Subject: Servo motor for our small-arm joints

We build joint drives for a large robot maker and need an AC servo motor with a built-in absolute encoder, 20,000 a year. The gearbox and the brake are ours.

The motor must give 1000 W at 3000 rpm: 3.18 N m continuously and 9.55 N m for up to 3 s, from our three-phase 200 V drive. It is bolted to an aluminium plate of 300 x 300 x 12 mm in air of 40 °C. Insulation must pass IEC 60034-1.

Our arm castings are already tooled. They take a 70 h7 pilot, 3 mm high, and M5 screws through four 6 mm holes on a 90 mm circle. The shaft reaches 35 mm from the mounting face, its last 30 mm in 16 h6, with a keyway for a 5 x 5 mm key and an M5 thread in its end. It carries 390 N across, 20 mm in front of the face, and 150 N toward the motor. Bearings should last 20,000 h at rated speed.

Behind the face we have a space 90 mm square and 170 mm long, centred on the shaft. On one side you may go out to 60 mm from the shaft's axis. Leads don't count. Mass may be 3.5 kg at most.

The drive reads 17 bits a turn over RS-485, and we need the angle within 3 arc minutes. The count of turns must survive power-off, on the arm's 3.6 V battery. Our harness has a four-pole power plug and a seven-pole signal plug, on short flying leads that must stand a pull of 100 N.

The arm gets hosed down, so we need IP65, and IP54 at the shaft, where gearbox oil splashes.

Our customer reopens prices every year. We need a works cost of 95 euros in the first year and a design that can lose 3 % a year after that.

The designer's answer:

**Three newton metres in an 80 mm body**

The rating is 3.18 N m continuously at 3000 rpm, and three times that for 3 s. The M5 screws lie 31.8 mm out on both axes, so I make the flange and body 80 mm square and run a flute down each corner. An 8.5 mm screw head then clears the flute by about 1 mm.

Length decides the winding. Coils that span several teeth cross at the ends, and I reckon 20 mm of overhang at each end for them. Coils round single teeth need about 6 mm here. The motor comes to 151 mm with single-tooth coils and would pass 170 mm with the others. I choose twelve teeth and ten poles. A needle can wind such a stator as a closed ring, which also suits the price.

The stack is 65 mm long, 75 mm outside and 42 mm in the bore. Each tooth has 50 turns of 0.65 mm wire. A phase is two pairs of coils in parallel, so 100 turns count. With about 0.95 T in the gap the linked flux is 0.048 Wb, and 1.5 x 5 x 0.048 x 8.8 A crest gives 3.2 N m, or roughly 6.2 A rms. The wire then carries 6.2 / 2 / 0.33 = 9.4 A/mm². That is high for a motor without a fan, so the coils need a good path for heat: epoxy potting out to an aluminium housing. On the buyer's plate in 40 °C air I estimate 94 W of loss, a frame at 105 °C and a winding at 120 °C, against 155 °C for class F. The peak takes about 20 A and heats the copper by some 6 K a second, so 3 s adds about 20 K.

On the rotor, twenty surface magnets sit in two rows. Torque ripples from the teeth come 60 times a turn, every 6°, so I set the rows 3° apart to cancel most of it. Skewing the stator would slant every slot under the needle. Instead the rotor sheet has its key 1.5° off a pole, and the second pack is the first turned over. One die makes both. A wound glass band 0.2 mm thick holds the magnets and leaves a running gap of 0.5 mm.

**Steel gripped by hot aluminium**

A die-cast housing with the flange in one piece would save a joint. But 1.5° of draft over 111 mm is 2.9 mm on the radius, and I would have to turn it away. An extruded 6063 profile has no draft. It is sawn, bored and tapped, and its wall is 2.5 mm on the flats. The flange and rear bracket are short, with bosses and ribs, so they are die-cast in A380 and turned only at their seats and faces.

The housing is shrunk on. Between the limits the stator is 0.08 to 0.19 mm oversize. At 105 °C aluminium outgrows steel by 85 x 11 x 10⁻⁶ x 75 = 0.07 mm, which leaves 0.01 mm. Even that presses with about 0.6 MPa and holds some 50 N m at a friction of 0.15. The resin bonds as well. Four M4 screws on an 84 mm circle join the flange to the housing. At 2 kN each and a friction of 0.1 they hold 34 N m, against 9.55.

**Two bearings and a 0.3 mm optical gap**

The side load acts 32.5 mm in front of the first bearing, and the bearings are 96.5 mm apart. The front one carries 390 x 129 / 96.5 = 521 N and the rear one 131 N. With the 150 N of thrust as well, a 6004 in front sees 0.56 x 521 + 2 x 150 = 592 N. At 9.4 kN it lasts (9400 / 592)³ million turns, or about 22,000 h at 3000 rpm. With 100 N of preload the rear one sees 0.56 x 131 + 2 x 100 = 273 N, and a 6201 of 6.8 kN lasts some 85,000 h.

One bearing must locate the shaft. Fixing the rear one would keep the encoder's gap steadier, but would send the thrust through the smaller bearing. I fix the front one. A circlip on the shaft takes the inward thrust into the inner ring, and a bevelled circlip wedges the outer ring against the flange. The rear outer ring slides, pushed by a wave washer with about 90 N, and an O-ring keeps it from creeping round.

The shaft is C45. Its weakest place is the end of the output keyway. Taken as a 13 mm round, it sees 22 MPa in torsion at peak torque and 18 MPa in bending. Tripled for the notch, they combine to 126 MPa, under the 200 or so that C45 bears in endless reversals. A lip seal in the pilot's recess faces the gearbox oil.

For the angle, a magnet on the shaft's end with a sensor chip would be cheapest. Such sensors commonly err by tenths of a degree, and 3 arc minutes is 0.05°. I take a glass disc with 256 lines, divided by 512 for 17 bits. The tracks lie at a radius of 10.5 mm, so 0.003 mm off centre costs 1 arc minute. I can't turn a hub and bore a disc that well together, so the disc's bore is 0.3 mm large. The disc is centred under a microscope while the shaft turns in its own bearings, then cured.

The disc runs 0.3 mm from its mask. Full inward thrust closes that to 0.15 mm, and heat opens it to 0.4 mm. That is what a front locating bearing costs me. But standard limits let the bearing be 0.12 mm and the shaft circlip 0.06 mm thinner, and the disc would then touch. A shim fitted to that play must be added before release.

**Two leads out through a wet wall**

The phase wires leave through a slot in the housing's top, under a moulded cap that ends 52.8 mm above the axis. The earth wire is screwed to the housing beside them, where the anodising must be taken off under its lug. The encoder's cover has a hood for its own lead. A threaded gland would need a taller wall and would tie each cover to its lead. I use one design of moulded nitrile grommet for both leads, with a flange on each side of the wall. Cap and cover have an arch open at the foot and slide down over it, so both come off without disturbing the lead. The sleeve is bonded over 6.8 mm, about 135 mm², so 100 N is 0.7 MPa. Silicone gaskets lie under both covers, and feet and spigots that seat on metal limit their squeeze.

**Building it**

The stator is wound, soldered to a ring-shaped board, put in the housing and potted from the rear. The shaft, packs, magnets and rear bearing go together with the flange, and that unit enters from the front on a guide. The bracket follows, then the encoder's base, hub, disc and board. Direct current locks the rotor while zero is stored. The seal goes in from the front after the covers, so it can be changed without opening the motor. A new disc needs centring, calibration and a new zero.

**Where it stands**

- Rated power and torque, and the 3 s peak: the sums agree; torque and temperatures to be tested.
- 200 V supply: met by calculation. Rated running induces about 92 V, and I estimate 135 V at peak torque.
- IEC 60034-1 insulation: to be tested on every motor.
- Pilot, holes, shaft and thread: met, with 70 h7 x 3, 6 mm on 90, 35 mm out with 30 in 16 h6, and M5. The 5 mm keyway still needs a width limit, such as N9.
- Shaft loads: met for strength; the 150 N stays open until the shim is in. Bearing fatigue life: met, about 22,000 h with both loads. The grease may give out sooner at this heat; to be tested.
- Space: met, at 80.3 mm across the labels, 151.4 mm long and 52.8 mm on the outlet side, within 90, 170 and 60.
- Mass: 3.0 kg by estimate, within 3.5; to be weighed.
- 17 bits over RS-485, and turns counted on the battery: the encoder board's task. Its circuit isn't in the model yet; to be designed and tested. 3 arc minutes: to be tested, with 1 used by centring.
- Plugs: four and seven poles, but unsealed. The buyer must name the harness's types and say if they stay dry. 100 N pull: to be tested, with the power wires' ETFE etched so that the potting grips.
- IP65 and IP54: to be tested.
- 95 euros, and 3 % a year: not costed; to be priced at 20,000 a year before release. The extruded housing, the single rotor die, needle winding, and one insulator and one grommet each used twice all serve the first price; later savings are still to be found.

Weak spots: the two plugs have no pole left for a sensor in the winding, so the drive's overload model and a thermometer on the encoder board must protect it. The buyer must confirm the first, and I must add the second. That board runs at an estimated 100 °C and needs parts rated for 125 °C. The glass disc won't stand hammering on the shaft or cover, so the cover carries a label for that warning.

design.py (build123d, millimetres) builds the pieces and their assembly, and ends with product, the parts list, where each made piece names the folder of its shop programs. Part 1 of 2:

FILE: design.py
"""AC servo motor for a robot arm joint: 80 mm frame, 1000 W, 3000 rpm, optical absolute encoder."""
from functools import cache
from math import asin, cos, degrees, radians, sin, sqrt, tan

from build123d import *


# Pieces on the shaft's line have z along it, from the flange face rearward, and y upward.

# ---- Frame
FRAME = 80
AXIS_H = FRAME / 2
FLUTE_AT, FLUTE_R, LOBE_R = 26, 7, 3.5  # corner flutes that clear the mounting bolts
BODY_LEN = 123
TIE_PCD, TIE_ANGLE = 84, 31
FRONT_TIES = [TIE_ANGLE + 90 * k for k in range(4)]
LOBES = FRONT_TIES + [90 - a for a in FRONT_TIES]
REAR_TIES = [90 - TIE_ANGLE, *FRONT_TIES[1:]]  # the first of them lies behind the leads
TIE_D, TIE_LEN, TIE_CLEAR, TIE_DEPTH = 4, 12, 4.5, 11
LEAD_IN = 0.5
SPIGOT_H, SPIGOT_PLAY = 3, 0.05
SPIGOT_LIMITS = [-0.005, 0.025]
CAST_DRAFT, CORE_DRAFT, CAST_R = 1.5, 3, 1.5

# ---- Front flange (IEC 60072 style face: pilot 70 h7, four 6 mm holes on a 90 mm circle)
FLANGE_T, EAR_T, CORNER_D = 8, 7, 100
PILOT_D, PILOT_H = 69.985, 3  # the middle of 70 h7
MOUNT_PCD, MOUNT_D = 90, 6
RECESS_W, RECESS_H = 9.5, 4.2
SEAL_D, SEAL_W, SEAL_Z, SEAL_FACE_D = 30, 4, 0.4, 23.5
SEAL_OVER, SEAL_LIP_GRIP = 0.2, 0.6  # ISO 6194 oversize, and the lip's, on the diameter
SEAL_STOP_D, SEAL_BOSS_D, RELIEF_D, RELIEF_H = 28.6, 33.5, 38.5, 0.5
FRONT_BOSS_D, FRONT_BOSS_END = 48, 23
POCKET_D, POCKET_FLOOR = 68, 1.5
RIB_W, RIB_R, FLANGE_RIBS = 2.5, 0.6, 8

# ---- Bearings, with polyurea grease and seals for 150 C: bore, outside, width, outside of the inner ring
FRONT_BEARING, FRONT_BEARING_Z = (20, 42, 12, 27), 6.5  # 6004-2RS, fixed
REAR_BEARING, REAR_BEARING_Z = (12, 32, 10, 18.4), 104  # 6201-2RS, sliding
JOURNAL_FIT, SEAT_FIT = 0.004, 0.02  # k5 and H7
K5 = {12: (0.001, 0.009), 20: (0.002, 0.011)}  # ISO 286
SEAT_LIMITS = [-SEAT_FIT, 0.005]  # ISO 286: 32 H7 and 42 H7
CLIP_D, CLIP_T, CLIP_EDGE, CLIP_BEVEL = 44.3, 1.57, 1.22, 15  # bevelled circlip: it spreads until it has wedged the outer ring against its shoulder
CLIP_GROOVE_D, CLIP_GROOVE_W = 45.6, 1.3  # its sloped flank is held within 0.02 from that shoulder
CLIP_Z = FRONT_BEARING_Z + FRONT_BEARING[2]
SHAFT_CLIP_T, SHAFT_GROOVE_D, SHAFT_GROOVE_W = 1.2, 19, 1.3  # DIN 471, 20
WAVE_OD, WAVE_ID, WAVE_T, WAVES, WAVE_FITTED, WAVE_GAP = 31.6, 25.2, 0.4, 3, 1.5, 3
WAVE_HIGH = WAVE_FITTED + 0.2  # free it stands 3.4 high, and presses with 48 N a mm
SPACER_OD, SPACER_ID, SPACER_T, SPACER_LIP = 31.7, 22.4, 1.5, 1
O_RING_CORD, O_GROOVE_H, O_GROOVE_W = 1.5, 1.2, 2  # keeps the sliding outer ring from creeping round in its seat
O_RING_Z = REAR_BEARING_Z + REAR_BEARING[2] / 2
WAVE_Z = REAR_BEARING_Z + REAR_BEARING[2]
REAR_SEAT_END = WAVE_Z + WAVE_FITTED + SPACER_T

# ---- Rear bracket
BRACKET_T = 3.5
BRACKET_Z = BODY_LEN - BRACKET_T
REAR_BOSS_D, REAR_BOSS_H, REAR_SPIGOT_ID = 39, 16.5, 70
LUG_BOSS_D, LUG_BOSS_H = 7, 6

# ---- Stator: 12 teeth, 10 poles
SHEET, SHEETS = 0.35, 186  # each with its bonding varnish
STACK_Z, STACK = 32, SHEET * SHEETS
STATOR_OD, STATOR_BORE, SHRINK = 75, 42, 0.1  # at the worst limits the housing goes on at 180 C with 0.09 of play, and still grips by 0.01 at full load
STATOR_LIMITS = [-0.01, 0.08]
TEETH = 12
TOOTH_W, YOKE_AT, SHOE_ROOT, SHOE_TIP, SLOT_GAP, SLOT_R = 5.8, 33, 22.5, 21.6, 2.4, 0.4
PEG_R, PEG_HOLE, PEG_D, PEG_H, PEGS = 34.5, 2, 1.85, 2.5, 3
FORMER_OD, FORMER_BORE, FORMER_FLOOR, FORMER_H, LIP_H = 72, 42.6, 1.2, 6.2, 5
STANDOFF_D, STANDOFF_H, STANDOFFS = 2.2, 2.4, 6
LINER_T, LINER_OVER = 0.25, 1
COIL_FROM, COIL_TO, COIL_GAP = 22.8, 32.6, 1.9  # the gap lets the winding needle through
TURNS, COIL_WIRE = 50, 0.65  # 0.72 over the enamel: 20.4 mm2 of wire in a coil side of 32.6, which is 63 %
PIN_R, PIN_ANGLE, PIN_D, PIN_LEN, PIN_DEPTH = 34.5, 5, 1, 8, 3
PIN_FIT, PIN_COLLAR_D, PIN_COLLAR_T = 0.01, 1.8, 0.6
RING_OD, RING_ID, BOARD_T = 72, 44, 1.6
RING_Z = STACK_Z + STACK + FORMER_H + STANDOFF_H
PIN_HOLE, PHASE_HOLE, PHASE_R, PHASE_ANGLES = 1.2, 1.6, 27, (105, 90, 75)
RESIN_COVER, RESIN_OVER_BOARD, RESIN_RECESS, MANDREL_DRAFT = 0.3, 2.2, (50, 1.9), 0.5

# ---- Housing
HOUSING_LEN = BRACKET_Z - FLANGE_T
FRONT_BORE, REAR_BORE = 74, STATOR_OD - SHRINK
WIRE_SLOT_Z, WIRE_SLOT = 113.5, (14, 7)
BUSH_WALL, BUSH_RIM, BUSH_H, BUSH_SQUEEZE = 0.8, 1, 2.5, 0.1
EARTH_X, EARTH_Y, EARTH_WAY, EARTH_D = 114.5, -11.5, 150, 3  # under the cap
LUG_T, LUG_LEN = 0.8, 11
LOCK_D, LOCK_T, LOCK_TEETH = 6, 0.4, 9  # DIN 6798 A

# ---- Rotor: two packs, each with a row of magnets
POLES, ROW_SKEW = 10, 3
ROTOR_SHEET, PACK_SHEETS = 0.5, 65
PACK = ROTOR_SHEET * PACK_SHEETS
CORE_D, CORE_BORE, CORE_FIT = 34.5, 22, 0.03
CORE_BORE_LIMITS = [-0.04, 0.02]
POLE_RIB_W, POLE_RIB_H = 0.8, 0.6
CORE_KEY_W, CORE_KEY_H, KEY_PLAY = 4, 1.5, 0.1
INTERLOCK_D, INTERLOCK_H, INTERLOCK_FIT = 1.5, 0.2, 0.02  # half-sheared pegs, each tight in the pit of the next sheet
INTERLOCK_R, INTERLOCKS = 15, range(36, 360, 72)
MAGNET_T, MAGNET_EDGE, MAGNET_GAP, GLUE_LINE = 3, 2.4, 1, 0.05
ROTOR_D = CORE_D + 2 * (GLUE_LINE + MAGNET_T)
SLEEVE_T = 0.2  # leaves a running gap of 0.5, and 0.4 over the thickest magnets
BALANCE_T, BALANCE_PCD, BALANCE_HOLE = 2.5, 31, 3

# ---- Shaft (end 16 h6 with a keyway for a DIN 6885 key 5 x 5, M5 in the end)
SHAFT_D, SHAFT_OUT, COLLAR_D, COLLAR_OUT = 15.995, 35, 19.97, 4.5
SHAFT_LIMITS = [-0.006, 0.005]  # ISO 286: 16 h6
ROOT_R, COLLAR_EDGE = 0.5, 0.3  # a hub with a chamfer of 0.5 seats on a land of 1.2
KEYWAY_W, KEYWAY_H, KEYWAY_LEN, KEYWAY_ANGLE = 5, 3, 25, 74
END_THREAD, END_DEPTH, END_SINK = 5, 10, 6.4
SHOULDER_D, NECK_D, STUB_D, SHAFT_END = 24, 16, 7.98, 136
CORE_FROM, CORE_TO = STACK_Z - BALANCE_T, STACK_Z + 2 * PACK + BALANCE_T + 1
UNDERCUT_W, UNDERCUT_H = 2, 0.25
FLAT_LEN, FLAT_H, CENTRE_SINK = 6, 0.5, 3.6

# ---- Encoder: three nonius tracks of 256, 255 and 240 lines, and two half-turn tracks that count turns
BASE_D, BASE_FLOOR, BASE_WALL, BASE_WALL_H, BASE_H = 35, 2, 1.5, 7.5, 16
BASE_PILOT_D, BASE_PILOT_H, BASE_PLAY, BASE_BORE = 15, 1.5, 0.05, 11.5
BASE_SCREW_R, BASE_SCREWS = 13.2, (90, 210, 330)
POST_R, POST_D, POST_HOLE, POST_HOLE_H, POST_CORE, POSTS = 15.2, 4.8, 1.8, 7, 2.2, (30, 150, 270)
DOWEL_R, DOWEL_POST_D, DOWEL_D, DOWEL_HOLE, DOWELS = 15.7, 3, 1.55, 1.6, (120, 300)
TRACK_R, LAMP_SEAT, LAMP_TOWER_D, LAMP_WAY = 10.5, 5, 7.2, 3.2
LAMP_RIM, LAMP_CAN, LAMP_LENS = (5.4, 0.3), (4.7, 4.2), (4.2, 1.4)  # TO-46: diameters and heights
ENCODER_BOARD_Z = BODY_LEN + BASE_H
BOARD_HOLE, LAMP_PAD_R, LAMP_PITCH, LAMP_PAD_HOLE = 2.4, 15, 2.54, 0.8
SENSOR, MASK = (5, 5, 1.4), (4, 4, 0.4)
OPTICAL_GAP = 0.3  # set within 0.04; it is 0.15 under the full inward thrust, and 0.4 at full heat
DISC_D, DISC_BORE, DISC_T = 25, 10.3, 1  # the bore leaves room to centre the tracks
DISC_Z = ENCODER_BOARD_Z - SENSOR[2] - MASK[2] - OPTICAL_GAP - DISC_T
HUB_BORE, HUB_D, HUB_H, HUB_NECK_D, HUB_NECK_H, HUB_NOSE_D, HUB_NOSE_H = 8, 14, 6, 11, 3.5, 10, 1.3
HUB_SCREW_D, HUB_SCREW_LEN, HUB_SCREWS = 3, 3, (0, 120)  # the first bears on the shaft's flat
SOCKET, SOCKET_Y, ENCODER_POLES, SOCKET_PITCH, SOCKET_GRIP = (12, 4.05, 4.25), 13.7, 7, 1.25, 0.04  # JST GH

# ---- Encoder cover
COVER, COVER_FLUTE_AT, COVER_FLUTE_R, COVER_LOBE_R = 42.2, 14.6, 4.8, 1.2
COVER_LUG_H, COVER_H, COVER_WALL, COVER_DRAFT = 24.4, 27.6, 1.8, 0.8
CROWN_D, CROWN_TOP_D = 40.6, 34
HOOD_W, HOOD_TOP, HOOD_BEVEL = 22.6, 31, (5.5, 4)
COVER_SCREW_R, COVER_SCREWS = 21.6, (58, 148, 238, 328)
SMALL_D, SMALL_CLEAR, COVER_HEAD_ROOM, COVER_BOSS_D, COVER_DEPTH = 2.5, 2.9, 5.2, 5.8, 6
COVER_GASKET_T, COVER_GASKET_FITTED, GASKET_WEB = 0.8, 0.6, 3
COVER_Z = BODY_LEN + COVER_GASKET_FITTED
COVER_STOP_D, COVER_SINK_D, COVER_SINK, BOSS_CHAMFER = 4.4, 4.6, 0.8, 0.4  # spigots that centre the cover and seat on metal
COVER_KEY_AT, COVER_KEY_D, COVER_KEY_H, COVER_KEY_HOLE, COVER_KEY_POST = (8.2, 23), 2.1, 1.5, 2.5, 3.2  # it seats one way up only

# ---- Power cap
CAP_X, CAP_L, CAP_W, CAP_H, CAP_SKIRT = 90.5, 32, 35, 11.6, 4.4
CAP_TOP_L, CAP_TOP_W, CAP_WALL, CAP_DRAFT = 23.5, 30, 1.6, 1.5
CAP_SCREW_X, CAP_SCREW_Y, CAP_NOTCH_W, CAP_FOOT = 12.2, 14.3, 6.4, 2.4
CAP_SCREW_D, CAP_CLEAR, CAP_CORNER_R = 3, 3.4, 0.6
CAP_GASKET_T, CAP_GASKET_FITTED = 1.5, 1.2
CAP_STOP = (7, 4.6)  # feet round the screws, which pass the gasket and seat on metal
GASKET_WINDOW = [(8, 8.3), (18.5, 11), (18.5, 14.8), (28.8, 14.8)]  # one side of it, round the wires and the earth lug
CAP_FLOOR = AXIS_H + CAP_GASKET_FITTED

# ---- Outlets: cap and cover each slide over a grommet, by an arch that is open at their foot
OUTLET_W, OUTLET_H, OUTLET_DRAFT = 8.4, 4.3, 2
GROMMET_FACE_W, GROMMET_FACE_T, GROMMET_BACK = 10.8, 1.2, (4, 14, 9.8)
GROMMET_SQUEEZE, GROMMET_BOND = 0.2, 0.05  # on each side
ENCODER_OUTLET_Z = COVER_Z + OUTLET_H

# ---- Leads: x, y, height over the shaft's line, and the radius of the bend there
LEAD_D, LEAD_BORE, CUFF_D = 6.4, 5.2, 7.6
SPLICE_D, SPLICE_FROM, SPLICE_LEN = 9, 18, 6  # the encoder's cuff swells over the splice of the shield
POWER_WIRE, SIGNAL_WIRE, WIRE_BEND, LEAD_SEAL_LEN = 1.8, 0.8, 5.5, 7
# How the wires lie in each sleeve: the side that angles count from, and each wire's radius and angle
LAYS = {"power": ((0, 1, 0), [(1.45, a) for a in (225, 315, 45, 135)]),
        "encoder": ((0, -1, 0), [*[(1.2, a) for a in (0, 60, 120)], (0, 0), *[(1.2, a) for a in (180, 240, 300)]])}
POWER_OUTLET, LEAD_INSIDE = CAP_FLOOR + OUTLET_H, CAP_WALL + GROMMET_BACK[0] + 0.2
POWER_ROUTE = [(CAP_X + LEAD_INSIDE, 0, POWER_OUTLET), (81, 0, POWER_OUTLET, 8), (81, 22, 45.5, 14), (104, 33, 44.5, 40), (137, 42, 34, 14), (140, 8, 42, 40), (135.5, -11, 45.5)]
ENCODER_ROUTE = [(ENCODER_OUTLET_Z, 0, HOOD_TOP - LEAD_INSIDE), (ENCODER_OUTLET_Z, 0, 38.5, 6), (131.5, -23, 40.5, 9), (152, -27, 37.5, 8), (151.5, -4, 37, 30), (146.5, 16, 38.5, 25), (147, 36, 35)]
POWER_CUFF, ENCODER_CUFF = 8, 25
# The encoder wires' slack in the hood: x and height of each point, and of the direction there
SERVICE_LOOP = [((143.4, 23.5), (0, 1)), ((139.8, 27.3), (-1, 0)), ((136.4, 23.8), (0, -1)), ((132.4, 19.3), (-1, 0))]
TIE_Y, TIE_W, TIE_T, TIE_BITE, TIE_HEAD = 16, 2.5, 1, 0.1, (4.5, 4.5, 3.5)
PLUG_BACK, PLUG_SHROUD, PLUG_RIB, PLUG_RIB_AT, PLUG_PITCH = (14.5, 13, 15.5), (22, 14, 18), (2.7, 3.5), 24.7, 5.7
POWER_PLUG_AT, POWER_PLUG_TILT = (145, -37.5, 33), (-15, -24, 2)
SIGNAL_BACK, SIGNAL_SHROUD, SIGNAL_PITCH = (12, 4.4, 8), (14, 7, 11), 1.5
SIGNAL_PLUG_AT, SIGNAL_PLUG_TILT = (143, 44, 11), (-62, 20, 0)

# ---- Labels, left blank
FILM, LABEL_R = 0.15, 0.5
NAMEPLATE, NAMEPLATE_X = (50, 25), 35
TRIANGLE_SIDE, TRIANGLE_X, TRIANGLE_DROP = 16, 62.5, 2.6
ROUND_LABEL_D, ROUND_LABEL_EAR, ROUND_LABEL_RISE = 24.5, 11.5, 12

# ---- Screws: head diameter, head height, key or recess
SOCKET_HEADS = {2.5: (4.5, 2.5, 2), 4: (7, 4, 3)}  # ISO 4762
PAN_HEADS = {2.2: (4.2, 1.83, 2), 2.5: (5, 2.1, 2.6), 3: (5.6, 2.4, 3)}  # ISO 7045, ISO 7049
COVER_SCREW_LEN, CAP_SCREW_LEN, SHORT_SCREW_LEN, BOARD_SCREW = 30, 8, 6, (2.2, 9.5)
SET_SCREW_KEY = 1.5  # ISO 4026, M3
PITCH = {2.5: 0.45, 3: 0.5, 4: 0.7, 5: 0.8}

UP = (Align.CENTER, Align.CENTER, Align.MIN)
DOWN = (Align.CENTER, Align.CENTER, Align.MAX)


def polar(radius, angle):
    return radius * cos(radians(angle)), radius * sin(radians(angle))


def lean(height, angle):
    return height * tan(radians(angle))


def rounded_outline(points, plane=Plane.XY):
    """A face through (u, v) or (u, v, corner radius)."""
    with BuildSketch() as outline:
        Polygon(*[p[:2] for p in points], align=None)
        for u, v, radius in (p for p in points if len(p) == 3):
            fillet(outline.vertices().sort_by_distance((u, v, 0))[0], radius)
    return plane * outline.sketch


def half_section(points):
    """A face through (radius, z), to revolve about z."""
    return rounded_outline(points, Plane.XZ)


def fluted_corners(width, flute_at, flute_r, lobe_r, inset=0):
    """The corners of a square with a flute at each corner."""
    side, flute = width / 2 - inset, flute_at - inset
    quarter = [(side, flute, lobe_r), (flute, flute, flute_r), (flute, side, lobe_r)]
    return [(x * c - y * s, x * s + y * c, r) for c, s in ((1, 0), (0, 1), (-1, 0), (0, -1)) for x, y, r in quarter]


BODY = (FRAME, FLUTE_AT, FLUTE_R, LOBE_R)
BODY_CORNERS = fluted_corners(*BODY)


def tapped_hole(d, depth):
    """The room of a blind thread that goes down from z = 0, with the tap drill's hole under it."""
    core, drilled = (d - PITCH[d]) / 2, depth + 2 * PITCH[d]
    with BuildPart() as hole:
        revolve(half_section([(0, 0), (d / 2, 0), (d / 2, -depth), (core, -depth), (core, -drilled), (0, -drilled - lean(core, 31))]), Axis.Z)
    return hole.part


# ======== Frame
# A cored ring between the seal's boss and the bearing's shoulder
RELIEF_SLOPE = lean(FRONT_BEARING_Z - POCKET_FLOOR, CORE_DRAFT)
RELIEF = [(SEAL_BOSS_D / 2, FRONT_BEARING_Z - RELIEF_H), (SEAL_BOSS_D / 2 + RELIEF_SLOPE, POCKET_FLOOR, 0.8), (RELIEF_D / 2 - RELIEF_SLOPE, POCKET_FLOOR, 0.8), (RELIEF_D / 2, FRONT_BEARING_Z)]
# The circlip's groove begins before the bearing's face, so that the circlip bears on the bearing alone
CLIP_GROOVE_Z = CLIP_Z + CLIP_EDGE - lean((CLIP_GROOVE_D - CLIP_D) / 2, CLIP_BEVEL) - CLIP_GROOVE_W


def flange_pockets(inner, outer):
    """The cored bays between the flange's ribs."""
    with BuildPart() as pockets:
        with BuildSketch(Plane.XY.offset(FLANGE_T)) as bays:
            Circle(outer)
            Circle(inner, mode=Mode.SUBTRACT)
            with PolarLocations((inner + outer) / 2, FLANGE_RIBS):
                Rectangle(outer, RIB_W, mode=Mode.SUBTRACT)
            fillet(bays.vertices(), CAST_R + 1)
        extrude(amount=POCKET_FLOOR - FLANGE_T, taper=CORE_DRAFT)
        fillet(pockets.edges().group_by(Axis.Z)[0], CAST_R)
    return pockets.part


def make_front_flange():
    pilot, boss, spigot, pocket = PILOT_D / 2, FRONT_BOSS_D / 2, (FRONT_BORE - SPIGOT_PLAY) / 2, POCKET_D / 2
    seal, seat, spigot_end = SEAL_D / 2, (FRONT_BEARING[1] + SEAT_FIT) / 2, FLANGE_T + SPIGOT_H
    with BuildPart() as flange:
        with BuildSketch(Plane.XY.offset(EAR_T)):
            Rectangle(FRAME, FRAME)
            Circle(CORNER_D / 2, mode=Mode.INTERSECT)
        extrude(amount=-EAR_T, taper=CAST_DRAFT)
        extrude(rounded_outline(BODY_CORNERS, Plane.XY.offset(EAR_T)), amount=FLANGE_T - EAR_T, dir=(0, 0, 1))
        corner = CORNER_D / 2
        revolve(half_section([(corner - 0.7, 0), (corner + 1, 0), (corner + 1, 1.7)]), Axis.Z, mode=Mode.SUBTRACT)
        # pilot and spigot
        revolve(half_section([(0, -PILOT_H), (pilot - LEAD_IN, -PILOT_H), (pilot, LEAD_IN - PILOT_H), (pilot, 1), (spigot, 1),
                              (spigot, spigot_end - LEAD_IN), (spigot - LEAD_IN, spigot_end), (0, spigot_end)]), Axis.Z)
        # bearing boss in a cored, ribbed pocket
        root, rim = boss + lean(FRONT_BOSS_END - FLANGE_T, CAST_DRAFT), pocket - lean(SPIGOT_H, CORE_DRAFT)
        waist = boss + lean(FRONT_BOSS_END - spigot_end, CAST_DRAFT)
        revolve(half_section([(0, spigot_end), (waist, spigot_end), (boss, FRONT_BOSS_END), (0, FRONT_BOSS_END)]), Axis.Z)
        revolve(half_section([(waist, spigot_end), (root, FLANGE_T, RIB_R), (rim, FLANGE_T, RIB_R), (pocket, spigot_end)]), Axis.Z, mode=Mode.SUBTRACT)
        add(flange_pockets(root + RIB_R + 0.05, rim - RIB_R - 0.05), mode=Mode.SUBTRACT)
        # seats of the seal, the bearing and its circlip
        seal_end, groove, flank = SEAL_Z + SEAL_W, CLIP_GROOVE_D / 2, CLIP_GROOVE_Z + CLIP_GROOVE_W
        revolve(half_section([(0, -PILOT_H), (seal + LEAD_IN, -PILOT_H), (seal, LEAD_IN - PILOT_H), (seal, seal_end), (SEAL_STOP_D / 2, seal_end),
                              (SEAL_STOP_D / 2, FRONT_BEARING_Z - RELIEF_H), *RELIEF, (seat, FRONT_BEARING_Z), (seat, CLIP_GROOVE_Z), (groove, CLIP_GROOVE_Z),
                              (groove, flank), (seat, flank + lean(groove - seat, CLIP_BEVEL)), (seat, FRONT_BOSS_END - LEAD_IN), (seat + LEAD_IN, FRONT_BOSS_END), (0, FRONT_BOSS_END)]), Axis.Z, mode=Mode.SUBTRACT)
        # open recesses for the screw heads
        x, y = polar(TIE_PCD / 2, TIE_ANGLE)
        with BuildSketch():
            with PolarLocations(0, 4):
                with Locations((x + RECESS_W / 2, y)):
                    SlotCenterToCenter(RECESS_W, RECESS_W)
        extrude(amount=RECESS_H, taper=CORE_DRAFT, mode=Mode.SUBTRACT)
        with Locations(*[polar(TIE_PCD / 2, a) for a in FRONT_TIES]):
            Hole(TIE_CLEAR / 2)
        with Locations(Plane.YX):
            with PolarLocations(MOUNT_PCD / 2, 4, 45):
                CounterSinkHole(MOUNT_D / 2, MOUNT_D / 2 + 0.3, counter_sink_angle=90)
    return flange.part


def make_housing():
    front, rear, shoulder = FRONT_BORE / 2, REAR_BORE / 2, STACK_Z - FLANGE_T
    with BuildPart() as housing:
        extrude(rounded_outline(BODY_CORNERS), amount=HOUSING_LEN)
        # stepped bore: the stator stops on the shoulder
        revolve(half_section([(0, 0), (front + LEAD_IN, 0), (front, LEAD_IN), (front, shoulder), (rear, shoulder), (rear, HOUSING_LEN - LEAD_IN),
                              (rear + LEAD_IN, HOUSING_LEN), (0, HOUSING_LEN)]), Axis.Z, mode=Mode.SUBTRACT)
        with Locations(*[Pos(*polar(TIE_PCD / 2, a)) * Rot(180, 0, 0) for a in FRONT_TIES], *[Pos(*polar(TIE_PCD / 2, a), HOUSING_LEN) for a in LOBES]):
            add(tapped_hole(TIE_D, TIE_DEPTH), mode=Mode.SUBTRACT)
        # under the cap: the wires' slot, the cap's two threads and the earth's
        with BuildSketch(Plane((0, FRAME / 2, -FLANGE_T), x_dir=(1, 0, 0), z_dir=(0, -1, 0))):
            with Locations((0, WIRE_SLOT_Z)):
                SlotOverall(*WIRE_SLOT)
            with Locations(*[(side * CAP_SCREW_Y, CAP_X + CAP_SCREW_X) for side in (-1, 1)]):
                Circle(CAP_SCREW_D / 2)
            with Locations((EARTH_Y, EARTH_X)):
                Circle(EARTH_D / 2)
        extrude(amount=FRAME / 8, mode=Mode.SUBTRACT)
    return housing.part


def make_rear_bracket():
    spigot, boss, seat = (REAR_BORE - SPIGOT_PLAY) / 2, REAR_BOSS_D / 2, (REAR_BEARING[1] + SEAT_FIT) / 2
    floor, inner = REAR_SEAT_END - BRACKET_Z, REAR_SPIGOT_ID / 2
    with BuildPart() as bracket:
        loft([rounded_outline(fluted_corners(*BODY, lean(z, CAST_DRAFT)), Plane.XY.offset(z)) for z in (0, BRACKET_T)], ruled=True)
        # bearing boss and spigot
        revolve(half_section([(0, 1), (0, -REAR_BOSS_H), (boss, -REAR_BOSS_H), (boss + lean(REAR_BOSS_H, CAST_DRAFT), 0, CAST_R),
                              (inner - lean(SPIGOT_H, 2 * CORE_DRAFT), 0, 1), (inner, -SPIGOT_H), (spigot - LEAD_IN, -SPIGOT_H), (spigot, LEAD_IN - SPIGOT_H), (spigot, 1)]), Axis.Z)
        # ribs, and bosses for the cover's screws
        with BuildSketch(Plane.XY.offset(0.5)):
            with PolarLocations((boss + inner) / 2, len(COVER_SCREWS), COVER_SCREWS[0]):
                Rectangle(inner - boss + 2, RIB_W + 0.4)
        extrude(amount=-SPIGOT_H, taper=CORE_DRAFT)
        with Locations(*[(*polar(COVER_SCREW_R, a), 0.5) for a in COVER_SCREWS]):
            Cone(LUG_BOSS_D / 2, LUG_BOSS_D / 2 + lean(LUG_BOSS_H, CORE_DRAFT), LUG_BOSS_H + 0.5, align=DOWN)
        # the bearing's seat and the encoder's register
        register = BASE_PILOT_D / 2
        revolve(half_section([(0, -REAR_BOSS_H), (seat + LEAD_IN, -REAR_BOSS_H), (seat, LEAD_IN - REAR_BOSS_H), (seat, floor), (register, floor),
                              (register, BRACKET_T - LEAD_IN), (register + LEAD_IN, BRACKET_T), (0, BRACKET_T)]), Axis.Z, mode=Mode.SUBTRACT)
        with Locations((0, 0, O_RING_Z - BRACKET_Z)):
            Cylinder(seat + O_GROOVE_H, O_GROOVE_W, mode=Mode.SUBTRACT)
        with Locations(*[(*polar(TIE_PCD / 2, a), BRACKET_T) for a in LOBES]):
            CounterSinkHole(TIE_CLEAR / 2, TIE_CLEAR / 2 + 0.2, counter_sink_angle=90)
        with Locations(*[polar(BASE_SCREW_R, a) for a in BASE_SCREWS]):
            Hole(SMALL_D / 2)
        # the cover's threads, the seats of its spigots and the hole for its key
        with Locations(*[(*polar(COVER_SCREW_R, a), BRACKET_T) for a in COVER_SCREWS]):
            add(tapped_hole(SMALL_D, COVER_DEPTH), mode=Mode.SUBTRACT)
            Cylinder(COVER_SINK_D / 2, COVER_SINK, align=DOWN, mode=Mode.SUBTRACT)
        with Locations((*COVER_KEY_AT, BRACKET_T)):
            Cylinder(COVER_KEY_HOLE / 2, COVER_KEY_H + LEAD_IN, align=DOWN, mode=Mode.SUBTRACT)
    return bracket.part


# ======== Stator
HALF_PITCH = 180 / TEETH


def beside_tooth(x, y):
    """A point given along and across a tooth, seen from the middle of the next slot."""
    c, s = polar(1, HALF_PITCH)
    return x * c + y * s, y * c - x * s


def slot_corners():
    """One slot, about +x, from inside the bore round to inside the bore."""
    tip = (SHOE_TIP - SLOT_GAP / 2 * sin(radians(HALF_PITCH))) / cos(radians(HALF_PITCH))
    side = [(STATOR_BORE / 2 - 1, -SLOT_GAP / 2), (tip, -SLOT_GAP / 2), beside_tooth(SHOE_ROOT, TOOTH_W / 2), (*beside_tooth(YOKE_AT, TOOTH_W / 2), SLOT_R)]
    return [*side, (YOKE_AT / cos(radians(HALF_PITCH)), 0, SLOT_R), *[(p[0], -p[1], *p[2:]) for p in reversed(side)]]


def stator_section(outside):
    with BuildSketch() as section:
        Circle(outside / 2)
        Circle(STATOR_BORE / 2, mode=Mode.SUBTRACT)
        with PolarLocations(0, TEETH, HALF_PITCH):
            add(rounded_outline(slot_corners()), mode=Mode.SUBTRACT)
    return section.sketch


def make_stator_lamination():
    with BuildPart() as lamination:
        extrude(stator_section(STATOR_OD), amount=SHEET)
        with PolarLocations(PEG_R, PEGS):
            Hole(PEG_HOLE / 2)
    return lamination.part


PIN_ANGLES = [360 / TEETH * k + side * PIN_ANGLE for k in range(TEETH) for side in (-1, 1)]


@cache
def make_insulator():
    with BuildPart() as insulator:
        extrude(stator_section(FORMER_OD), amount=FORMER_FLOOR)
        Hole(FORMER_BORE / 2)
        # outer wall and inner lips that keep the coils on the teeth
        with BuildSketch(Plane.XY.offset(FORMER_FLOOR)):
            Circle(FORMER_OD / 2)
        extrude(amount=FORMER_H - FORMER_FLOOR, taper=1)
        with BuildSketch(Plane.XY.offset(FORMER_FLOOR)):
            RegularPolygon(YOKE_AT, TEETH, major_radius=False, rotation=HALF_PITCH)
        with BuildSketch(Plane.XY.offset(FORMER_H)):
            RegularPolygon(YOKE_AT + lean(FORMER_H - FORMER_FLOOR, 1), TEETH, major_radius=False, rotation=HALF_PITCH)
        loft(mode=Mode.SUBTRACT)
        with BuildSketch(Plane.XY.offset(FORMER_FLOOR)):
            RegularPolygon(SHOE_ROOT, TEETH, major_radius=False, rotation=HALF_PITCH)
            add(stator_section(FORMER_OD), mode=Mode.INTERSECT)
            Circle(FORMER_BORE / 2, mode=Mode.SUBTRACT)
        extrude(amount=LIP_H - FORMER_FLOOR, taper=1)
        # pegs into the stack, rests for the board, holes for the coil pins
        with PolarLocations(PEG_R, PEGS):
            Cone(PEG_D / 2 - 0.05, PEG_D / 2, PEG_H, align=DOWN)
        with Locations((0, 0, FORMER_H)):
            with PolarLocations(PIN_R, STANDOFFS):
                Cone(STANDOFF_D / 2, STANDOFF_D / 2 - 0.05, STANDOFF_H, align=UP)
            with Locations(*[polar(PIN_R, a) for a in PIN_ANGLES]):
                Cylinder((PIN_D - PIN_FIT) / 2, PIN_DEPTH, align=DOWN, mode=Mode.SUBTRACT)
    return insulator.part


def liner_corners(inset):
    """The line of a slot liner, inset from the slot's walls, from the tip of one shoe round to the next."""
    tip, root = (Vector(p) for p in slot_corners()[1:3])
    off_shoe, off_tooth = Vector(0, 0, 1).cross(root - tip).normalized(), Vector(polar(1, 90 - HALF_PITCH))
    tip, root = tip + off_shoe * inset, root + (off_shoe + off_tooth) * inset / (1 + off_shoe.dot(off_tooth))
    side = [(tip.X, tip.Y), (root.X, root.Y), (*beside_tooth(YOKE_AT - inset, TOOTH_W / 2 + inset), SLOT_R - inset)]
    return [*side, ((YOKE_AT - inset) / cos(radians(HALF_PITCH)), 0, SLOT_R - inset), *[(p[0], -p[1], *p[2:]) for p in reversed(side)]]


@cache
def make_slot_liner():
    with BuildPart() as liner:
        extrude(rounded_outline(liner_corners(0) + liner_corners(LINER_T)[::-1]), amount=STACK + 2 * LINER_OVER, dir=(0, 0, 1))
    return liner.part


@cache
def make_coil():
    """The turns round a tooth along +x. The winder strips both ends and wraps them round their pins, above the collars."""
    width, length = TOOTH_W + 2 * LINER_T, STACK + 2 * FORMER_FLOOR
    top = STACK / 2 + FORMER_H + PIN_COLLAR_T
    with BuildPart() as coil:
        for x in (COIL_FROM, COIL_TO):
            build = lean(x, HALF_PITCH) - COIL_GAP / 2 - width / 2
            with BuildSketch(Plane.YZ.offset(x)):
                RectangleRounded(width + 2 * build, length + 2 * build, build)
        loft()
        for side in (-1, 1):
            x, y = polar(PIN_R, side * PIN_ANGLE)
            with BuildLine() as tail:
                FilletPolyline((COIL_TO - 1.2, y, length / 2), (COIL_TO - 1.2, y, top + COIL_WIRE), (x, y, top + COIL_WIRE), radius=2 * COIL_WIRE)
            with BuildSketch(Plane(tail.line @ 0, z_dir=(0, 0, 1))):
                Circle(COIL_WIRE / 2)
            sweep()
            with Locations((x, y, top)):
                Cylinder(PIN_D / 2 + COIL_WIRE, 2 * COIL_WIRE, align=UP)
                Cylinder(PIN_D / 2, 2 * COIL_WIRE, align=UP, mode=Mode.SUBTRACT)
        Box(2 * COIL_TO, width, length, mode=Mode.SUBTRACT)
    return coil.part


@cache
def make_coil_pin():
    # the shank is knurled where it sits in the insulator
    with BuildPart() as pin:
        Cylinder(PIN_D / 2, PIN_LEN, align=UP)
        with Locations((0, 0, PIN_DEPTH)):
            Cylinder(PIN_COLLAR_D / 2, PIN_COLLAR_T, align=UP)
    return pin.part


def make_connection_board():
    with BuildPart() as board:
        with BuildSketch():
            Circle(RING_OD / 2)
            Circle(RING_ID / 2, mode=Mode.SUBTRACT)
        extrude(amount=BOARD_T)
        with Locations(*[polar(PIN_R, a) for a in PIN_ANGLES]):
            Hole(PIN_HOLE / 2)
        with Locations(*[polar(PHASE_R, a) for a in PHASE_ANGLES]):
            Hole(PHASE_HOLE / 2)
    return board.part


# Places in the stator, from the front of its stack
INSULATOR_PLACES = [Rot(180, 0, 0), Pos(0, 0, STACK)]
LINER_PLACES = [Pos(0, 0, -LINER_OVER) * Rot(0, 0, HALF_PITCH * (2 * k + 1)) for k in range(TEETH)]
COIL_PLACES = [Pos(0, 0, STACK / 2) * Rot(0, 0, HALF_PITCH * 2 * k) for k in range(TEETH)]
PIN_PLACES = [Pos(*polar(PIN_R, a), STACK + FORMER_H - PIN_DEPTH) for a in PIN_ANGLES]


def make_stator_resin():
    """Poured from the rear until it covers the connection board and its joints. Its bore narrows rearward, so the mandrel draws out to the front."""
    # it also fills every crevice of the slots and the coils
    bore, board = STATOR_BORE / 2, RING_Z - STACK_Z
    front, rear = -FORMER_H - STANDOFF_H - RESIN_COVER, board + BOARD_T + RESIN_OVER_BOARD
    recess, floor = RESIN_RECESS[0] / 2, front + RESIN_RECESS[1]
    with BuildPart() as resin:
        revolve(half_section([(recess + LEAD_IN, front), (FRONT_BORE / 2, front), (FRONT_BORE / 2, 0), (bore, 0), (bore - lean(floor, MANDREL_DRAFT), floor), (recess, floor)]), Axis.Z)
        revolve(half_section([(bore, STACK), (REAR_BORE / 2, STACK), (REAR_BORE / 2, rear), (bore - lean(rear - STACK, MANDREL_DRAFT), rear)]), Axis.Z)
        with BuildSketch(Plane.XY.offset(board)):
            Circle(RING_OD / 2)
            Circle(RING_ID / 2, mode=Mode.SUBTRACT)
        extrude(amount=BOARD_T, mode=Mode.SUBTRACT)
        with Locations(*[(*polar(PHASE_R, a), rear) for a in PHASE_ANGLES]):
            Cylinder(POWER_WIRE / 2, RESIN_OVER_BOARD, align=DOWN, mode=Mode.SUBTRACT)
        with BuildSketch():
            with PolarLocations((COIL_FROM + COIL_TO) / 2, TEETH, HALF_PITCH):
                Rectangle(COIL_TO - COIL_FROM, COIL_GAP - 0.1)
        extrude(amount=STACK)
        for places, piece in ((INSULATOR_PLACES, make_insulator()), (LINER_PLACES, make_slot_liner()), (COIL_PLACES, make_coil()), (PIN_PLACES, make_coil_pin())):
            with Locations(*places):
                add(piece, mode=Mode.SUBTRACT)
    return resin.part.solids().sort_by(SortBy.VOLUME)[-1]


# ======== Rotor
def shaft_outline():
    """Radius and z along the shaft."""
    end, collar, stub = SHAFT_D / 2, COLLAR_D / 2, STUB_D / 2
    front, rear = ((b[0] + JOURNAL_FIT) / 2 for b in (FRONT_BEARING, REAR_BEARING))
    core, shoulder, neck = (CORE_BORE + CORE_FIT) / 2, SHOULDER_D / 2, NECK_D / 2
    c, journal_end = LEAD_IN, WAVE_Z + LEAD_IN
    return [(end - c, -SHAFT_OUT), (end, c - SHAFT_OUT), (end, -COLLAR_OUT, ROOT_R), (collar - COLLAR_EDGE, -COLLAR_OUT), (collar, COLLAR_EDGE - COLLAR_OUT),
            (collar, FRONT_BEARING_Z - 1), (front, FRONT_BEARING_Z - 0.5), (front, CLIP_Z), (shoulder - c, CLIP_Z), (shoulder, CLIP_Z + c), (shoulder, CORE_FROM),
            (core, CORE_FROM), (core, CORE_TO - c), (core - c, CORE_TO), (neck, CORE_TO), (neck, REAR_BEARING_Z), (rear, REAR_BEARING_Z), (rear, journal_end - c),
            (rear - c, journal_end), (stub, journal_end), (stub, SHAFT_END - c), (stub - c, SHAFT_END)]


SHAFT_OUTLINE = shaft_outline()
# Run-outs for the grinding wheel: the diameter, and the z at which each begins
UNDERCUTS = [(FRONT_BEARING[0], CLIP_Z - UNDERCUT_W), (REAR_BEARING[0], REAR_BEARING_Z), (STUB_D, WAVE_Z + LEAD_IN)]


def make_shaft():
    with BuildPart() as shaft:
        revolve(half_section([(0, -SHAFT_OUT), *SHAFT_OUTLINE, (0, SHAFT_END)]), Axis.Z)
        for d, z in UNDERCUTS:
            revolve(half_section([(d / 2 - UNDERCUT_H, z), (d, z), (d, z + UNDERCUT_W), (d / 2 - UNDERCUT_H, z + UNDERCUT_W)]), Axis.Z, mode=Mode.SUBTRACT)
        # the groove of the circlip before the front bearing
        with BuildSketch(Plane.XY.offset(FRONT_BEARING_Z)):
            Circle(SHOULDER_D / 2)
            Circle(SHAFT_GROOVE_D / 2, mode=Mode.SUBTRACT)
        extrude(amount=-SHAFT_GROOVE_W, mode=Mode.SUBTRACT)
        # the output's keyway, open at the end
        with BuildSketch(Plane((SHAFT_D / 2 - KEYWAY_H, 0, -SHAFT_OUT), x_dir=(0, 0, 1), z_dir=(1, 0, 0))):
            SlotOverall(2 * KEYWAY_LEN, KEYWAY_W)
        extrude(amount=KEYWAY_H + 1, mode=Mode.SUBTRACT)
        # the keyway that clocks and drives the laminations
        with BuildSketch(Plane((CORE_BORE / 2 - CORE_KEY_H, 0, (STACK_Z + CORE_TO) / 2), x_dir=(0, 0, 1), z_dir=(1, 0, 0))):
            SlotCenterToCenter(CORE_TO - STACK_Z, CORE_KEY_W)
        extrude(amount=CORE_KEY_H + 1, mode=Mode.SUBTRACT)
        with Locations(Pos(0, 0, -SHAFT_OUT) * Rot(180, 0, 0)):
            add(tapped_hole(END_THREAD, END_DEPTH), mode=Mode.SUBTRACT)
            Cone(0, END_SINK / 2, END_SINK / 2, align=DOWN, mode=Mode.SUBTRACT)
        # the rear centre, and the flat that drives the encoder's hub
        with Locations((0, 0, SHAFT_END)):
            Cone(0, CENTRE_SINK / 2, CENTRE_SINK / 2, align=DOWN, mode=Mode.SUBTRACT)
            with Locations((STUB_D / 2, 0)):
                Box(2 * FLAT_H, STUB_D, FLAT_LEN, align=DOWN, mode=Mode.SUBTRACT)
    return shaft.part


POLE_ANGLES = [ROW_SKEW / 2 + 360 / POLES * k for k in range(POLES)]
RIB_ANGLES = [a + 180 / POLES for a in POLE_ANGLES]
TAB_AT, TAB_W = CORE_BORE / 2 - CORE_KEY_H + 2 * KEY_PLAY, CORE_KEY_W - KEY_PLAY


def core_outline():
    with BuildSketch() as outline:
        Circle(CORE_D / 2)
        with PolarLocations(CORE_D / 2, POLES, RIB_ANGLES[0]):
            Rectangle(2 * POLE_RIB_H, POLE_RIB_W)
    return outline.sketch


def make_rotor_lamination():
    """The key stands half the skew off a pole, so the second pack is the first turned over."""
    with BuildPart() as lamination:
        with BuildSketch():
            add(core_outline())
            Circle(CORE_BORE / 2, mode=Mode.SUBTRACT)
            with Locations((TAB_AT, 0)):
                Rectangle(2 * CORE_KEY_H, TAB_W, align=(Align.MIN, Align.CENTER))
        extrude(amount=ROTOR_SHEET)
        with Locations(*[polar(INTERLOCK_R, a) for a in INTERLOCKS]):
            Cylinder(INTERLOCK_D / 2, INTERLOCK_H, align=UP, mode=Mode.SUBTRACT)
            with Locations((0, 0, ROTOR_SHEET)):
                Cylinder((INTERLOCK_D + INTERLOCK_FIT) / 2, INTERLOCK_H, align=UP)
    return lamination.part


def make_magnet():
    half, seat = 180 / POLES - degrees(asin(MAGNET_GAP / CORE_D)), CORE_D / 2 + GLUE_LINE
    with BuildPart() as magnet:
        with BuildSketch():
            with BuildLine():
                back = ThreePointArc(polar(seat, -half), (seat, 0), polar(seat, half))
                face = ThreePointArc(polar(seat + MAGNET_EDGE, -half), (ROTOR_D / 2, 0), polar(seat + MAGNET_EDGE, half))
                Line(back @ 0, face @ 0)
                Line(back @ 1, face @ 1)
            make_face()
        extrude(amount=PACK, dir=(0, 0, 1))
    return magnet.part


def make_magnet_adhesive():
    """The glue line under a row of magnets, and what they squeeze out of it over the ribs between them."""
    with BuildPart() as adhesive:
        with BuildSketch():
            Circle(CORE_D / 2 + 2 * POLE_RIB_H)
            add(core_outline(), mode=Mode.SUBTRACT)
        extrude(amount=PACK)
        with PolarLocations(0, POLES, POLE_ANGLES[0]):
            add(make_magnet(), mode=Mode.SUBTRACT)
    return adhesive.part


def make_balance_ring():
    """Every second hole takes an interlock of the pack's last sheet."""
    with BuildPart() as ring:
        with BuildSketch():
            Circle(ROTOR_D / 2 - 0.1)
            Circle(CORE_BORE / 2, mode=Mode.SUBTRACT)
        extrude(amount=BALANCE_T)
        with PolarLocations(BALANCE_PCD / 2, POLES):
            Hole(BALANCE_HOLE / 2)
    return ring.part


def make_magnet_sleeve():
    """Glass tape, wound tight on the magnets at whatever size they have, and cured."""
    # its resin also fills the valleys between the crowns
    with BuildPart() as sleeve:
        with BuildSketch():
            Circle(ROTOR_D / 2 + SLEEVE_T)
            Circle(ROTOR_D / 2, mode=Mode.SUBTRACT)
        extrude(amount=2 * PACK)
    return sleeve.part


# ======== Bearings and seal
def make_inner_ring(bore, outside, width, split):
    with BuildPart() as ring:
        Cylinder(split / 2, width, align=UP)
        Hole(bore / 2)
    return ring.part


def make_outer_ring(bore, outside, width, split):
    with BuildPart() as ring:
        Cylinder(outside / 2, width, align=UP)
        chamfer(ring.edges().filter_by(GeomType.CIRCLE), 0.3)
        Hole(split / 2 + 0.3)
    return ring.part


def make_circlip():
    outside = CLIP_D / 2
    with BuildPart() as clip:
        with BuildSketch():
            Circle(outside)
            with Locations((0, 0.9)):
                Circle(outside - 3.2, mode=Mode.SUBTRACT)
            with Locations(*[polar(outside - 3.4, 90 + side * 22) for side in (-1, 1)]):
                Circle(2.6)
                Circle(1.25, mode=Mode.SUBTRACT)
            Polygon((0, 0), polar(2 * outside, 90 - 16), polar(2 * outside, 90 + 16), align=None, mode=Mode.SUBTRACT)
        extrude(amount=CLIP_T)
        revolve(half_section([(0, 0), (outside + 1, 0), (outside + 1, CLIP_EDGE - lean(1, CLIP_BEVEL)), (0, CLIP_EDGE + lean(outside, CLIP_BEVEL))]), Axis.Z, mode=Mode.INTERSECT)
    return clip.part


def make_shaft_circlip():
    inside = SHAFT_GROOVE_D / 2
    with BuildPart() as clip:
        with BuildSketch():
            with Locations((0, -0.6)):
                Circle(inside + 2)
            with Locations(*[polar(inside + 2, 90 + side * 14) for side in (-1, 1)]):
                Circle(2)
                Circle(1, mode=Mode.SUBTRACT)
            Circle(inside, mode=Mode.SUBTRACT)
            Polygon((0, 0), polar(2 * inside, 90 - 5), polar(2 * inside, 90 + 5), align=None, mode=Mode.SUBTRACT)
        extrude(amount=SHAFT_CLIP_T)
    return clip.part


def make_wave_washer():
    swing = (WAVE_HIGH - WAVE_T) / 2
    rims = [Edge.make_spline([Vector(*polar(d / 2, a), z + swing * (1 - cos(radians(WAVES * a)))) for a in range(0, 360, 10)], periodic=True)
            for d, z in ((WAVE_ID, 0), (WAVE_OD, 0), (WAVE_OD, WAVE_T), (WAVE_ID, WAVE_T))]
    with BuildPart() as washer:
        add(Solid(Shell([Face.make_surface_from_curves(a, b) for a, b in zip(rims, rims[1:] + rims[:1])])))
        with Locations((WAVE_OD / 2, 0)):
            Box(WAVE_OD, WAVE_GAP, 2 * WAVE_HIGH, mode=Mode.SUBTRACT)
    return washer.part


def make_o_ring():
    with BuildPart() as ring:
        Torus((REAR_BEARING[1] + O_RING_CORD) / 2, O_RING_CORD / 2)
    return ring.part


def make_preload_spacer():
    lip = WAVE_ID / 2 - 0.15
    with BuildPart() as spacer:
        revolve(half_section([(SPACER_ID / 2, 0), (SPACER_OD / 2, 0), (SPACER_OD / 2 - 0.03, SPACER_T), (lip, SPACER_T), (lip - 0.1, SPACER_T + SPACER_LIP),
                              (SPACER_ID / 2 + 0.05, SPACER_T + SPACER_LIP)]), Axis.Z)
    return spacer.part


def make_shaft_seal():
    """DIN 3760 form C. Its lip and open side look at the robot's gearbox, behind the cap of its case, so that the oil presses the lip on."""
    outside, face, lip = (SEAL_D + SEAL_OVER) / 2, SEAL_FACE_D / 2, (COLLAR_D - SEAL_LIP_GRIP) / 2
    cap, web = 0.6, SEAL_W - 1
    with BuildPart() as seal:
        revolve(half_section([(face, 0), (outside, 0), (outside, SEAL_W - 0.4), (outside - 0.3, SEAL_W), (lip + 1.6, SEAL_W), (lip, 1.4), (lip, 1.1), (lip + 0.5, cap),
                              (lip + 1.3, cap), (lip + 1.3, 1.6), (lip + 2.2, web), (outside - 1.2, web), (outside - 1.2, cap), (face, cap)]), Axis.Z)
    return seal.part

# ======== Encoder
def make_encoder_base():
    outside, pilot = BASE_D / 2, (BASE_PILOT_D - BASE_PLAY) / 2
    slope = lean(BASE_WALL_H, 0.8)
    with BuildPart() as base:
        revolve(half_section([(BASE_BORE / 2, -BASE_PILOT_H), (pilot - 0.3, -BASE_PILOT_H), (pilot, 0.3 - BASE_PILOT_H), (pilot, 0), (outside, 0), (outside - slope, BASE_WALL_H),
                              (outside - BASE_WALL + slope, BASE_WALL_H), (outside - BASE_WALL, BASE_FLOOR, 0.3), (BASE_BORE / 2 + 0.1, BASE_FLOOR)]), Axis.Z)
        # posts for the board, cored from below
        with Locations(*[polar(POST_R, a) for a in POSTS]):
            Cone(POST_D / 2 + 0.05, POST_D / 2 - 0.15, BASE_H, align=UP)
            Hole(POST_HOLE / 2)
            Cone(POST_CORE / 2 + 0.1, POST_CORE / 2 - 0.05, BASE_H - POST_HOLE_H, align=UP, mode=Mode.SUBTRACT)
        # two dowels that place the board
        with Locations(*[polar(DOWEL_R, a) for a in DOWELS]):
            Cone(DOWEL_POST_D / 2 + 0.1, DOWEL_POST_D / 2 - 0.1, BASE_H, align=UP)
        with Locations(*[(*polar(DOWEL_R, a), BASE_H) for a in DOWELS]):
            Cylinder(DOWEL_D / 2, BOARD_T, align=UP)
        chamfer(base.edges().group_by(Axis.Z)[-1], 0.3)
        # the lamp's tower, open toward the wall for its wires
        with Locations((TRACK_R, 0, BASE_FLOOR)):
            Cone(LAMP_TOWER_D / 2 + 0.1, LAMP_TOWER_D / 2, LAMP_SEAT + 1 - BASE_FLOOR, align=UP)
        with BuildSketch(Plane.XY.offset(BASE_FLOOR)):
            with Locations((TRACK_R + LAMP_WAY / 2, 0)):
                SlotCenterToCenter(LAMP_WAY, LAMP_WAY)
        extrude(amount=LAMP_SEAT, taper=-1, mode=Mode.SUBTRACT)
        with Locations((TRACK_R, 0, LAMP_SEAT)):
            Cylinder(LAMP_RIM[0] / 2 + 0.03, 1, align=UP, mode=Mode.SUBTRACT)
        with Locations(*[polar(BASE_SCREW_R, a) for a in BASE_SCREWS]):
            Hole(SMALL_CLEAR / 2)
    return base.part


HUB_END = -HUB_H - HUB_NECK_H
HUB_OUTLINE = [(HUB_NECK_D / 2 - 0.3, HUB_END), (HUB_NECK_D / 2, HUB_END + 0.3), (HUB_NECK_D / 2, -HUB_H), (HUB_D / 2, -HUB_H), (HUB_D / 2, 0),
               (HUB_NOSE_D / 2, 0), (HUB_NOSE_D / 2, HUB_NOSE_H - 0.3), (HUB_NOSE_D / 2 - 0.3, HUB_NOSE_H)]
HUB_SCREW_PLACES = [Rot(0, 0, a) * Pos(0, 0, -HUB_H / 2) * Rot(0, 90, 0) for a in HUB_SCREWS]


def make_encoder_hub():
    """Its origin is the disc's seat. It slides on the shaft to set the optical gap, and two set screws then hold it."""
    with BuildPart() as hub:
        revolve(half_section([*HUB_OUTLINE, (HUB_BORE / 2, HUB_NOSE_H), (HUB_BORE / 2, HUB_END + 0.3), (HUB_BORE / 2 + 0.3, HUB_END)]), Axis.Z)
        with Locations(*HUB_SCREW_PLACES):
            Cylinder(HUB_SCREW_D / 2, HUB_D, align=UP, mode=Mode.SUBTRACT)
    return hub.part


def make_code_disc():
    with BuildPart() as disc:
        Cylinder(DISC_D / 2, DISC_T, align=UP)
        Hole(DISC_BORE / 2)
    return disc.part


def make_lamp():
    """Its lens makes a parallel beam 4 across, which covers the mask's window of 3 x 2.4."""
    (rim, rim_h), (can, can_h), (lens, lens_h) = LAMP_RIM, LAMP_CAN, LAMP_LENS
    ball = (lens**2 / 4 + lens_h**2) / (2 * lens_h)
    with BuildPart() as lamp:
        with Locations((0, 0, can_h + lens_h - ball)):
            Sphere(ball)
        split(bisect_by=Plane.XY.offset(can_h))
        Cylinder(can / 2, can_h, align=UP)
        Cylinder(rim / 2, rim_h, align=UP)
        with GridLocations(0, LAMP_PITCH, 1, 2):
            Box(0.45, 0.45, 2.5, align=DOWN)
    return lamp.part


def make_encoder_board():
    with BuildPart() as board:
        Cylinder(BASE_D / 2 + 0.5, BOARD_T, align=UP)
        with Locations(*[polar(POST_R, a) for a in POSTS]):
            Hole(BOARD_HOLE / 2)
        with Locations(*[polar(DOWEL_R, a) for a in DOWELS]):
            Hole(DOWEL_HOLE / 2)
        with Locations((LAMP_PAD_R, 0)):
            with GridLocations(0, LAMP_PITCH, 1, 2):
                Hole(LAMP_PAD_HOLE / 2)
    return board.part


def make_slab(length, width, thickness):
    with BuildPart() as slab:
        Box(length, width, thickness, align=UP)
    return slab.part


def make_board_socket():
    with BuildPart() as socket:
        Box(*SOCKET, align=UP)
        with Locations((0, 0.6, 0.5)):
            Box(SOCKET[0] - 1, SOCKET[1] - 1.2, SOCKET[2] - 0.9, align=UP, mode=Mode.SUBTRACT)
    return socket.part


def make_board_plug():
    with BuildPart() as plug:
        with Locations((0, 0.6, 0.5)):
            Box(SOCKET[0] - 1 + SOCKET_GRIP, SOCKET[1] - 1.2, SOCKET[2] - 0.9, align=UP)
        with Locations((0, SOCKET[1] / 2 + 1, 0.2)):
            Box(SOCKET[0] - 1, 2, SOCKET[2] - 0.3, align=UP)
    return plug.part


# ======== Covers
def arch(width, plane):
    """An outlet's outline, which stands on the plane's x axis."""
    x, y = polar(width / 2, OUTLET_DRAFT)
    foot = x + lean(OUTLET_H + y, OUTLET_DRAFT)
    with BuildSketch() as outline:
        with BuildLine():
            crown = ThreePointArc((x, OUTLET_H + y), (0, OUTLET_H + width / 2), (-x, OUTLET_H + y))
            Polyline(crown @ 1, (-foot, 0), (foot, 0), crown @ 0)
        make_face()
    return plane * outline.sketch


COVER_SHAPE = (COVER, COVER_FLUTE_AT, COVER_FLUTE_R, COVER_LOBE_R)


def cover_foot():
    """The corners of the cover's outline on the bracket, with the hood on top."""
    corners, hood = fluted_corners(*COVER_SHAPE), HOOD_W / 2
    return [*corners[:3], (hood, COVER / 2, 1), (hood, HOOD_TOP, 1), (-hood, HOOD_TOP, 1), (-hood, COVER / 2, 1), *corners[3:]]


def hood_side(inset):
    """The hood from the side, as y and z."""
    top, end = HOOD_TOP - inset, COVER_H - inset
    ease = inset * 0.4
    return [(0, 0), (top, 0), (top - lean(end, COVER_DRAFT), COVER_H - HOOD_BEVEL[0] - ease), (HOOD_TOP - HOOD_BEVEL[1] - ease - 0.4, end), (0, end)]


def cover_form(inset):
    """The cover's outside, or the room in it."""
    shoulder, end = COVER_LUG_H - inset, COVER_H - inset
    with BuildPart() as hood:
        with BuildSketch():
            Rectangle(HOOD_W - 2 * inset, HOOD_TOP, align=(Align.CENTER, Align.MIN))
        extrude(amount=end, taper=COVER_DRAFT)
        extrude(rounded_outline(hood_side(inset), Plane.YZ.offset(-HOOD_W)), amount=2 * HOOD_W, dir=(1, 0, 0), mode=Mode.INTERSECT)
    with BuildPart() as form:
        loft([rounded_outline(fluted_corners(*COVER_SHAPE, inset + lean(z, COVER_DRAFT)), Plane.XY.offset(z)) for z in (0, shoulder)], ruled=True)
        revolve(half_section([(0, shoulder), (CROWN_D / 2 - inset * 1.4, shoulder), (CROWN_TOP_D / 2 - inset * 0.4, end, 3 - inset), (0, end)]), Axis.Z)
        add(hood.part)
    return form.part


def cover_room():
    radius = COVER_BOSS_D / 2
    with BuildPart() as boss:
        revolve(half_section([(0, 0), (radius - BOSS_CHAMFER, 0), (radius, 2 * BOSS_CHAMFER), (radius + lean(COVER_H, COVER_DRAFT), COVER_H), (0, COVER_H)]), Axis.Z)
    with BuildPart() as room:
        add(cover_form(COVER_WALL))
        with Locations(*[polar(COVER_SCREW_R, a) for a in COVER_SCREWS]):
            add(boss.part, mode=Mode.SUBTRACT)
        with Locations(COVER_KEY_AT):
            Cone(COVER_KEY_POST / 2, COVER_KEY_POST / 2 + lean(COVER_H, COVER_DRAFT), COVER_H, align=UP, mode=Mode.SUBTRACT)
        with Locations(*[(*polar(COVER_SCREW_R, a), COVER_LUG_H - COVER_WALL) for a in COVER_SCREWS]):
            Cone(COVER_HEAD_ROOM / 2 + 1.2, COVER_HEAD_ROOM / 2 + 1.4, COVER_H - COVER_LUG_H, align=UP, mode=Mode.SUBTRACT)
    return room.part


ENCODER_OUTLET = Plane((0, HOOD_TOP - COVER_WALL - 1, 0), x_dir=(-1, 0, 0), z_dir=(0, 1, 0))
COVER_STOP_H = COVER_GASKET_FITTED + COVER_SINK


def make_encoder_cover():
    with BuildPart() as cover:
        add(cover_form(0))
        add(cover_room(), mode=Mode.SUBTRACT)
        # four spigots and the key
        with Locations(*[polar(COVER_SCREW_R, a) for a in COVER_SCREWS]):
            Cone(COVER_STOP_D / 2 - 0.02, COVER_STOP_D / 2, COVER_STOP_H, align=DOWN)
        with Locations(COVER_KEY_AT):
            Cone(COVER_KEY_D / 2 - 0.3, COVER_KEY_D / 2, COVER_GASKET_FITTED + COVER_KEY_H, align=DOWN)
        with Locations(*[(*polar(COVER_SCREW_R, a), COVER_LUG_H) for a in COVER_SCREWS]):
            Cone(COVER_HEAD_ROOM / 2, COVER_HEAD_ROOM / 2 + 0.1, COVER_H - COVER_LUG_H, align=UP, mode=Mode.SUBTRACT)
            Cone(SMALL_CLEAR / 2 - 0.1, SMALL_CLEAR / 2 + 0.2, COVER_LUG_H + COVER_STOP_H, align=DOWN, mode=Mode.SUBTRACT)
        extrude(arch(OUTLET_W, ENCODER_OUTLET), amount=COVER_WALL + 2, dir=(0, 1, 0), mode=Mode.SUBTRACT)
    return cover.part


def make_cover_gasket():
    with BuildPart() as gasket:
        with BuildSketch():
            add(rounded_outline(cover_foot()))
            Circle(COVER / 2 - GASKET_WEB, mode=Mode.SUBTRACT)
            with Locations(*[polar(COVER_SCREW_R, a) for a in COVER_SCREWS]):
                Circle(COVER_STOP_D / 2, mode=Mode.SUBTRACT)
            with Locations(COVER_KEY_AT):
                Circle(COVER_KEY_HOLE / 2, mode=Mode.SUBTRACT)
        extrude(amount=COVER_GASKET_T)
    return gasket.part


def cap_form(inset):
    """The cap's outside, or the room in it; x runs rearward from its front face, z up from its foot."""
    skirt, ease = lean(CAP_SKIRT, CAP_DRAFT), inset * 0.4
    levels = [(0, CAP_L - inset, CAP_W - 2 * inset), (CAP_SKIRT - ease, CAP_L - inset - skirt, CAP_W - 2 * (inset + skirt)), (CAP_H - inset, CAP_TOP_L - ease, CAP_TOP_W - 1.5 * inset)]
    with BuildPart() as form:
        for z, rear, width in levels:
            front = inset + lean(z, CAP_DRAFT)
            with BuildSketch(Plane.XY.offset(z)):
                with Locations((front, 0)):
                    RectangleRounded(rear - front, width, CAP_CORNER_R, align=(Align.MIN, Align.CENTER))
        loft(ruled=True)
        # notches for the two screws
        with BuildSketch(Plane.XY.offset(0 if inset else CAP_FOOT)):
            with Locations(*[(CAP_SCREW_X, side * (CAP_SCREW_Y + CAP_NOTCH_W / 2)) for side in (-1, 1)]):
                SlotCenterToCenter(CAP_NOTCH_W, CAP_NOTCH_W + 2 * inset, rotation=90)
        extrude(amount=CAP_H, taper=-1, mode=Mode.SUBTRACT)
    return form.part


CAP_SCREWS = [(CAP_SCREW_X, side * CAP_SCREW_Y) for side in (-1, 1)]


POWER_OUTLET_PLANE = Plane.YZ.offset(CAP_WALL + 1)
GASKET_WINDOW_CORNERS = [(x, side * y, 1) for side in (-1, 1) for x, y in GASKET_WINDOW[::-side]]
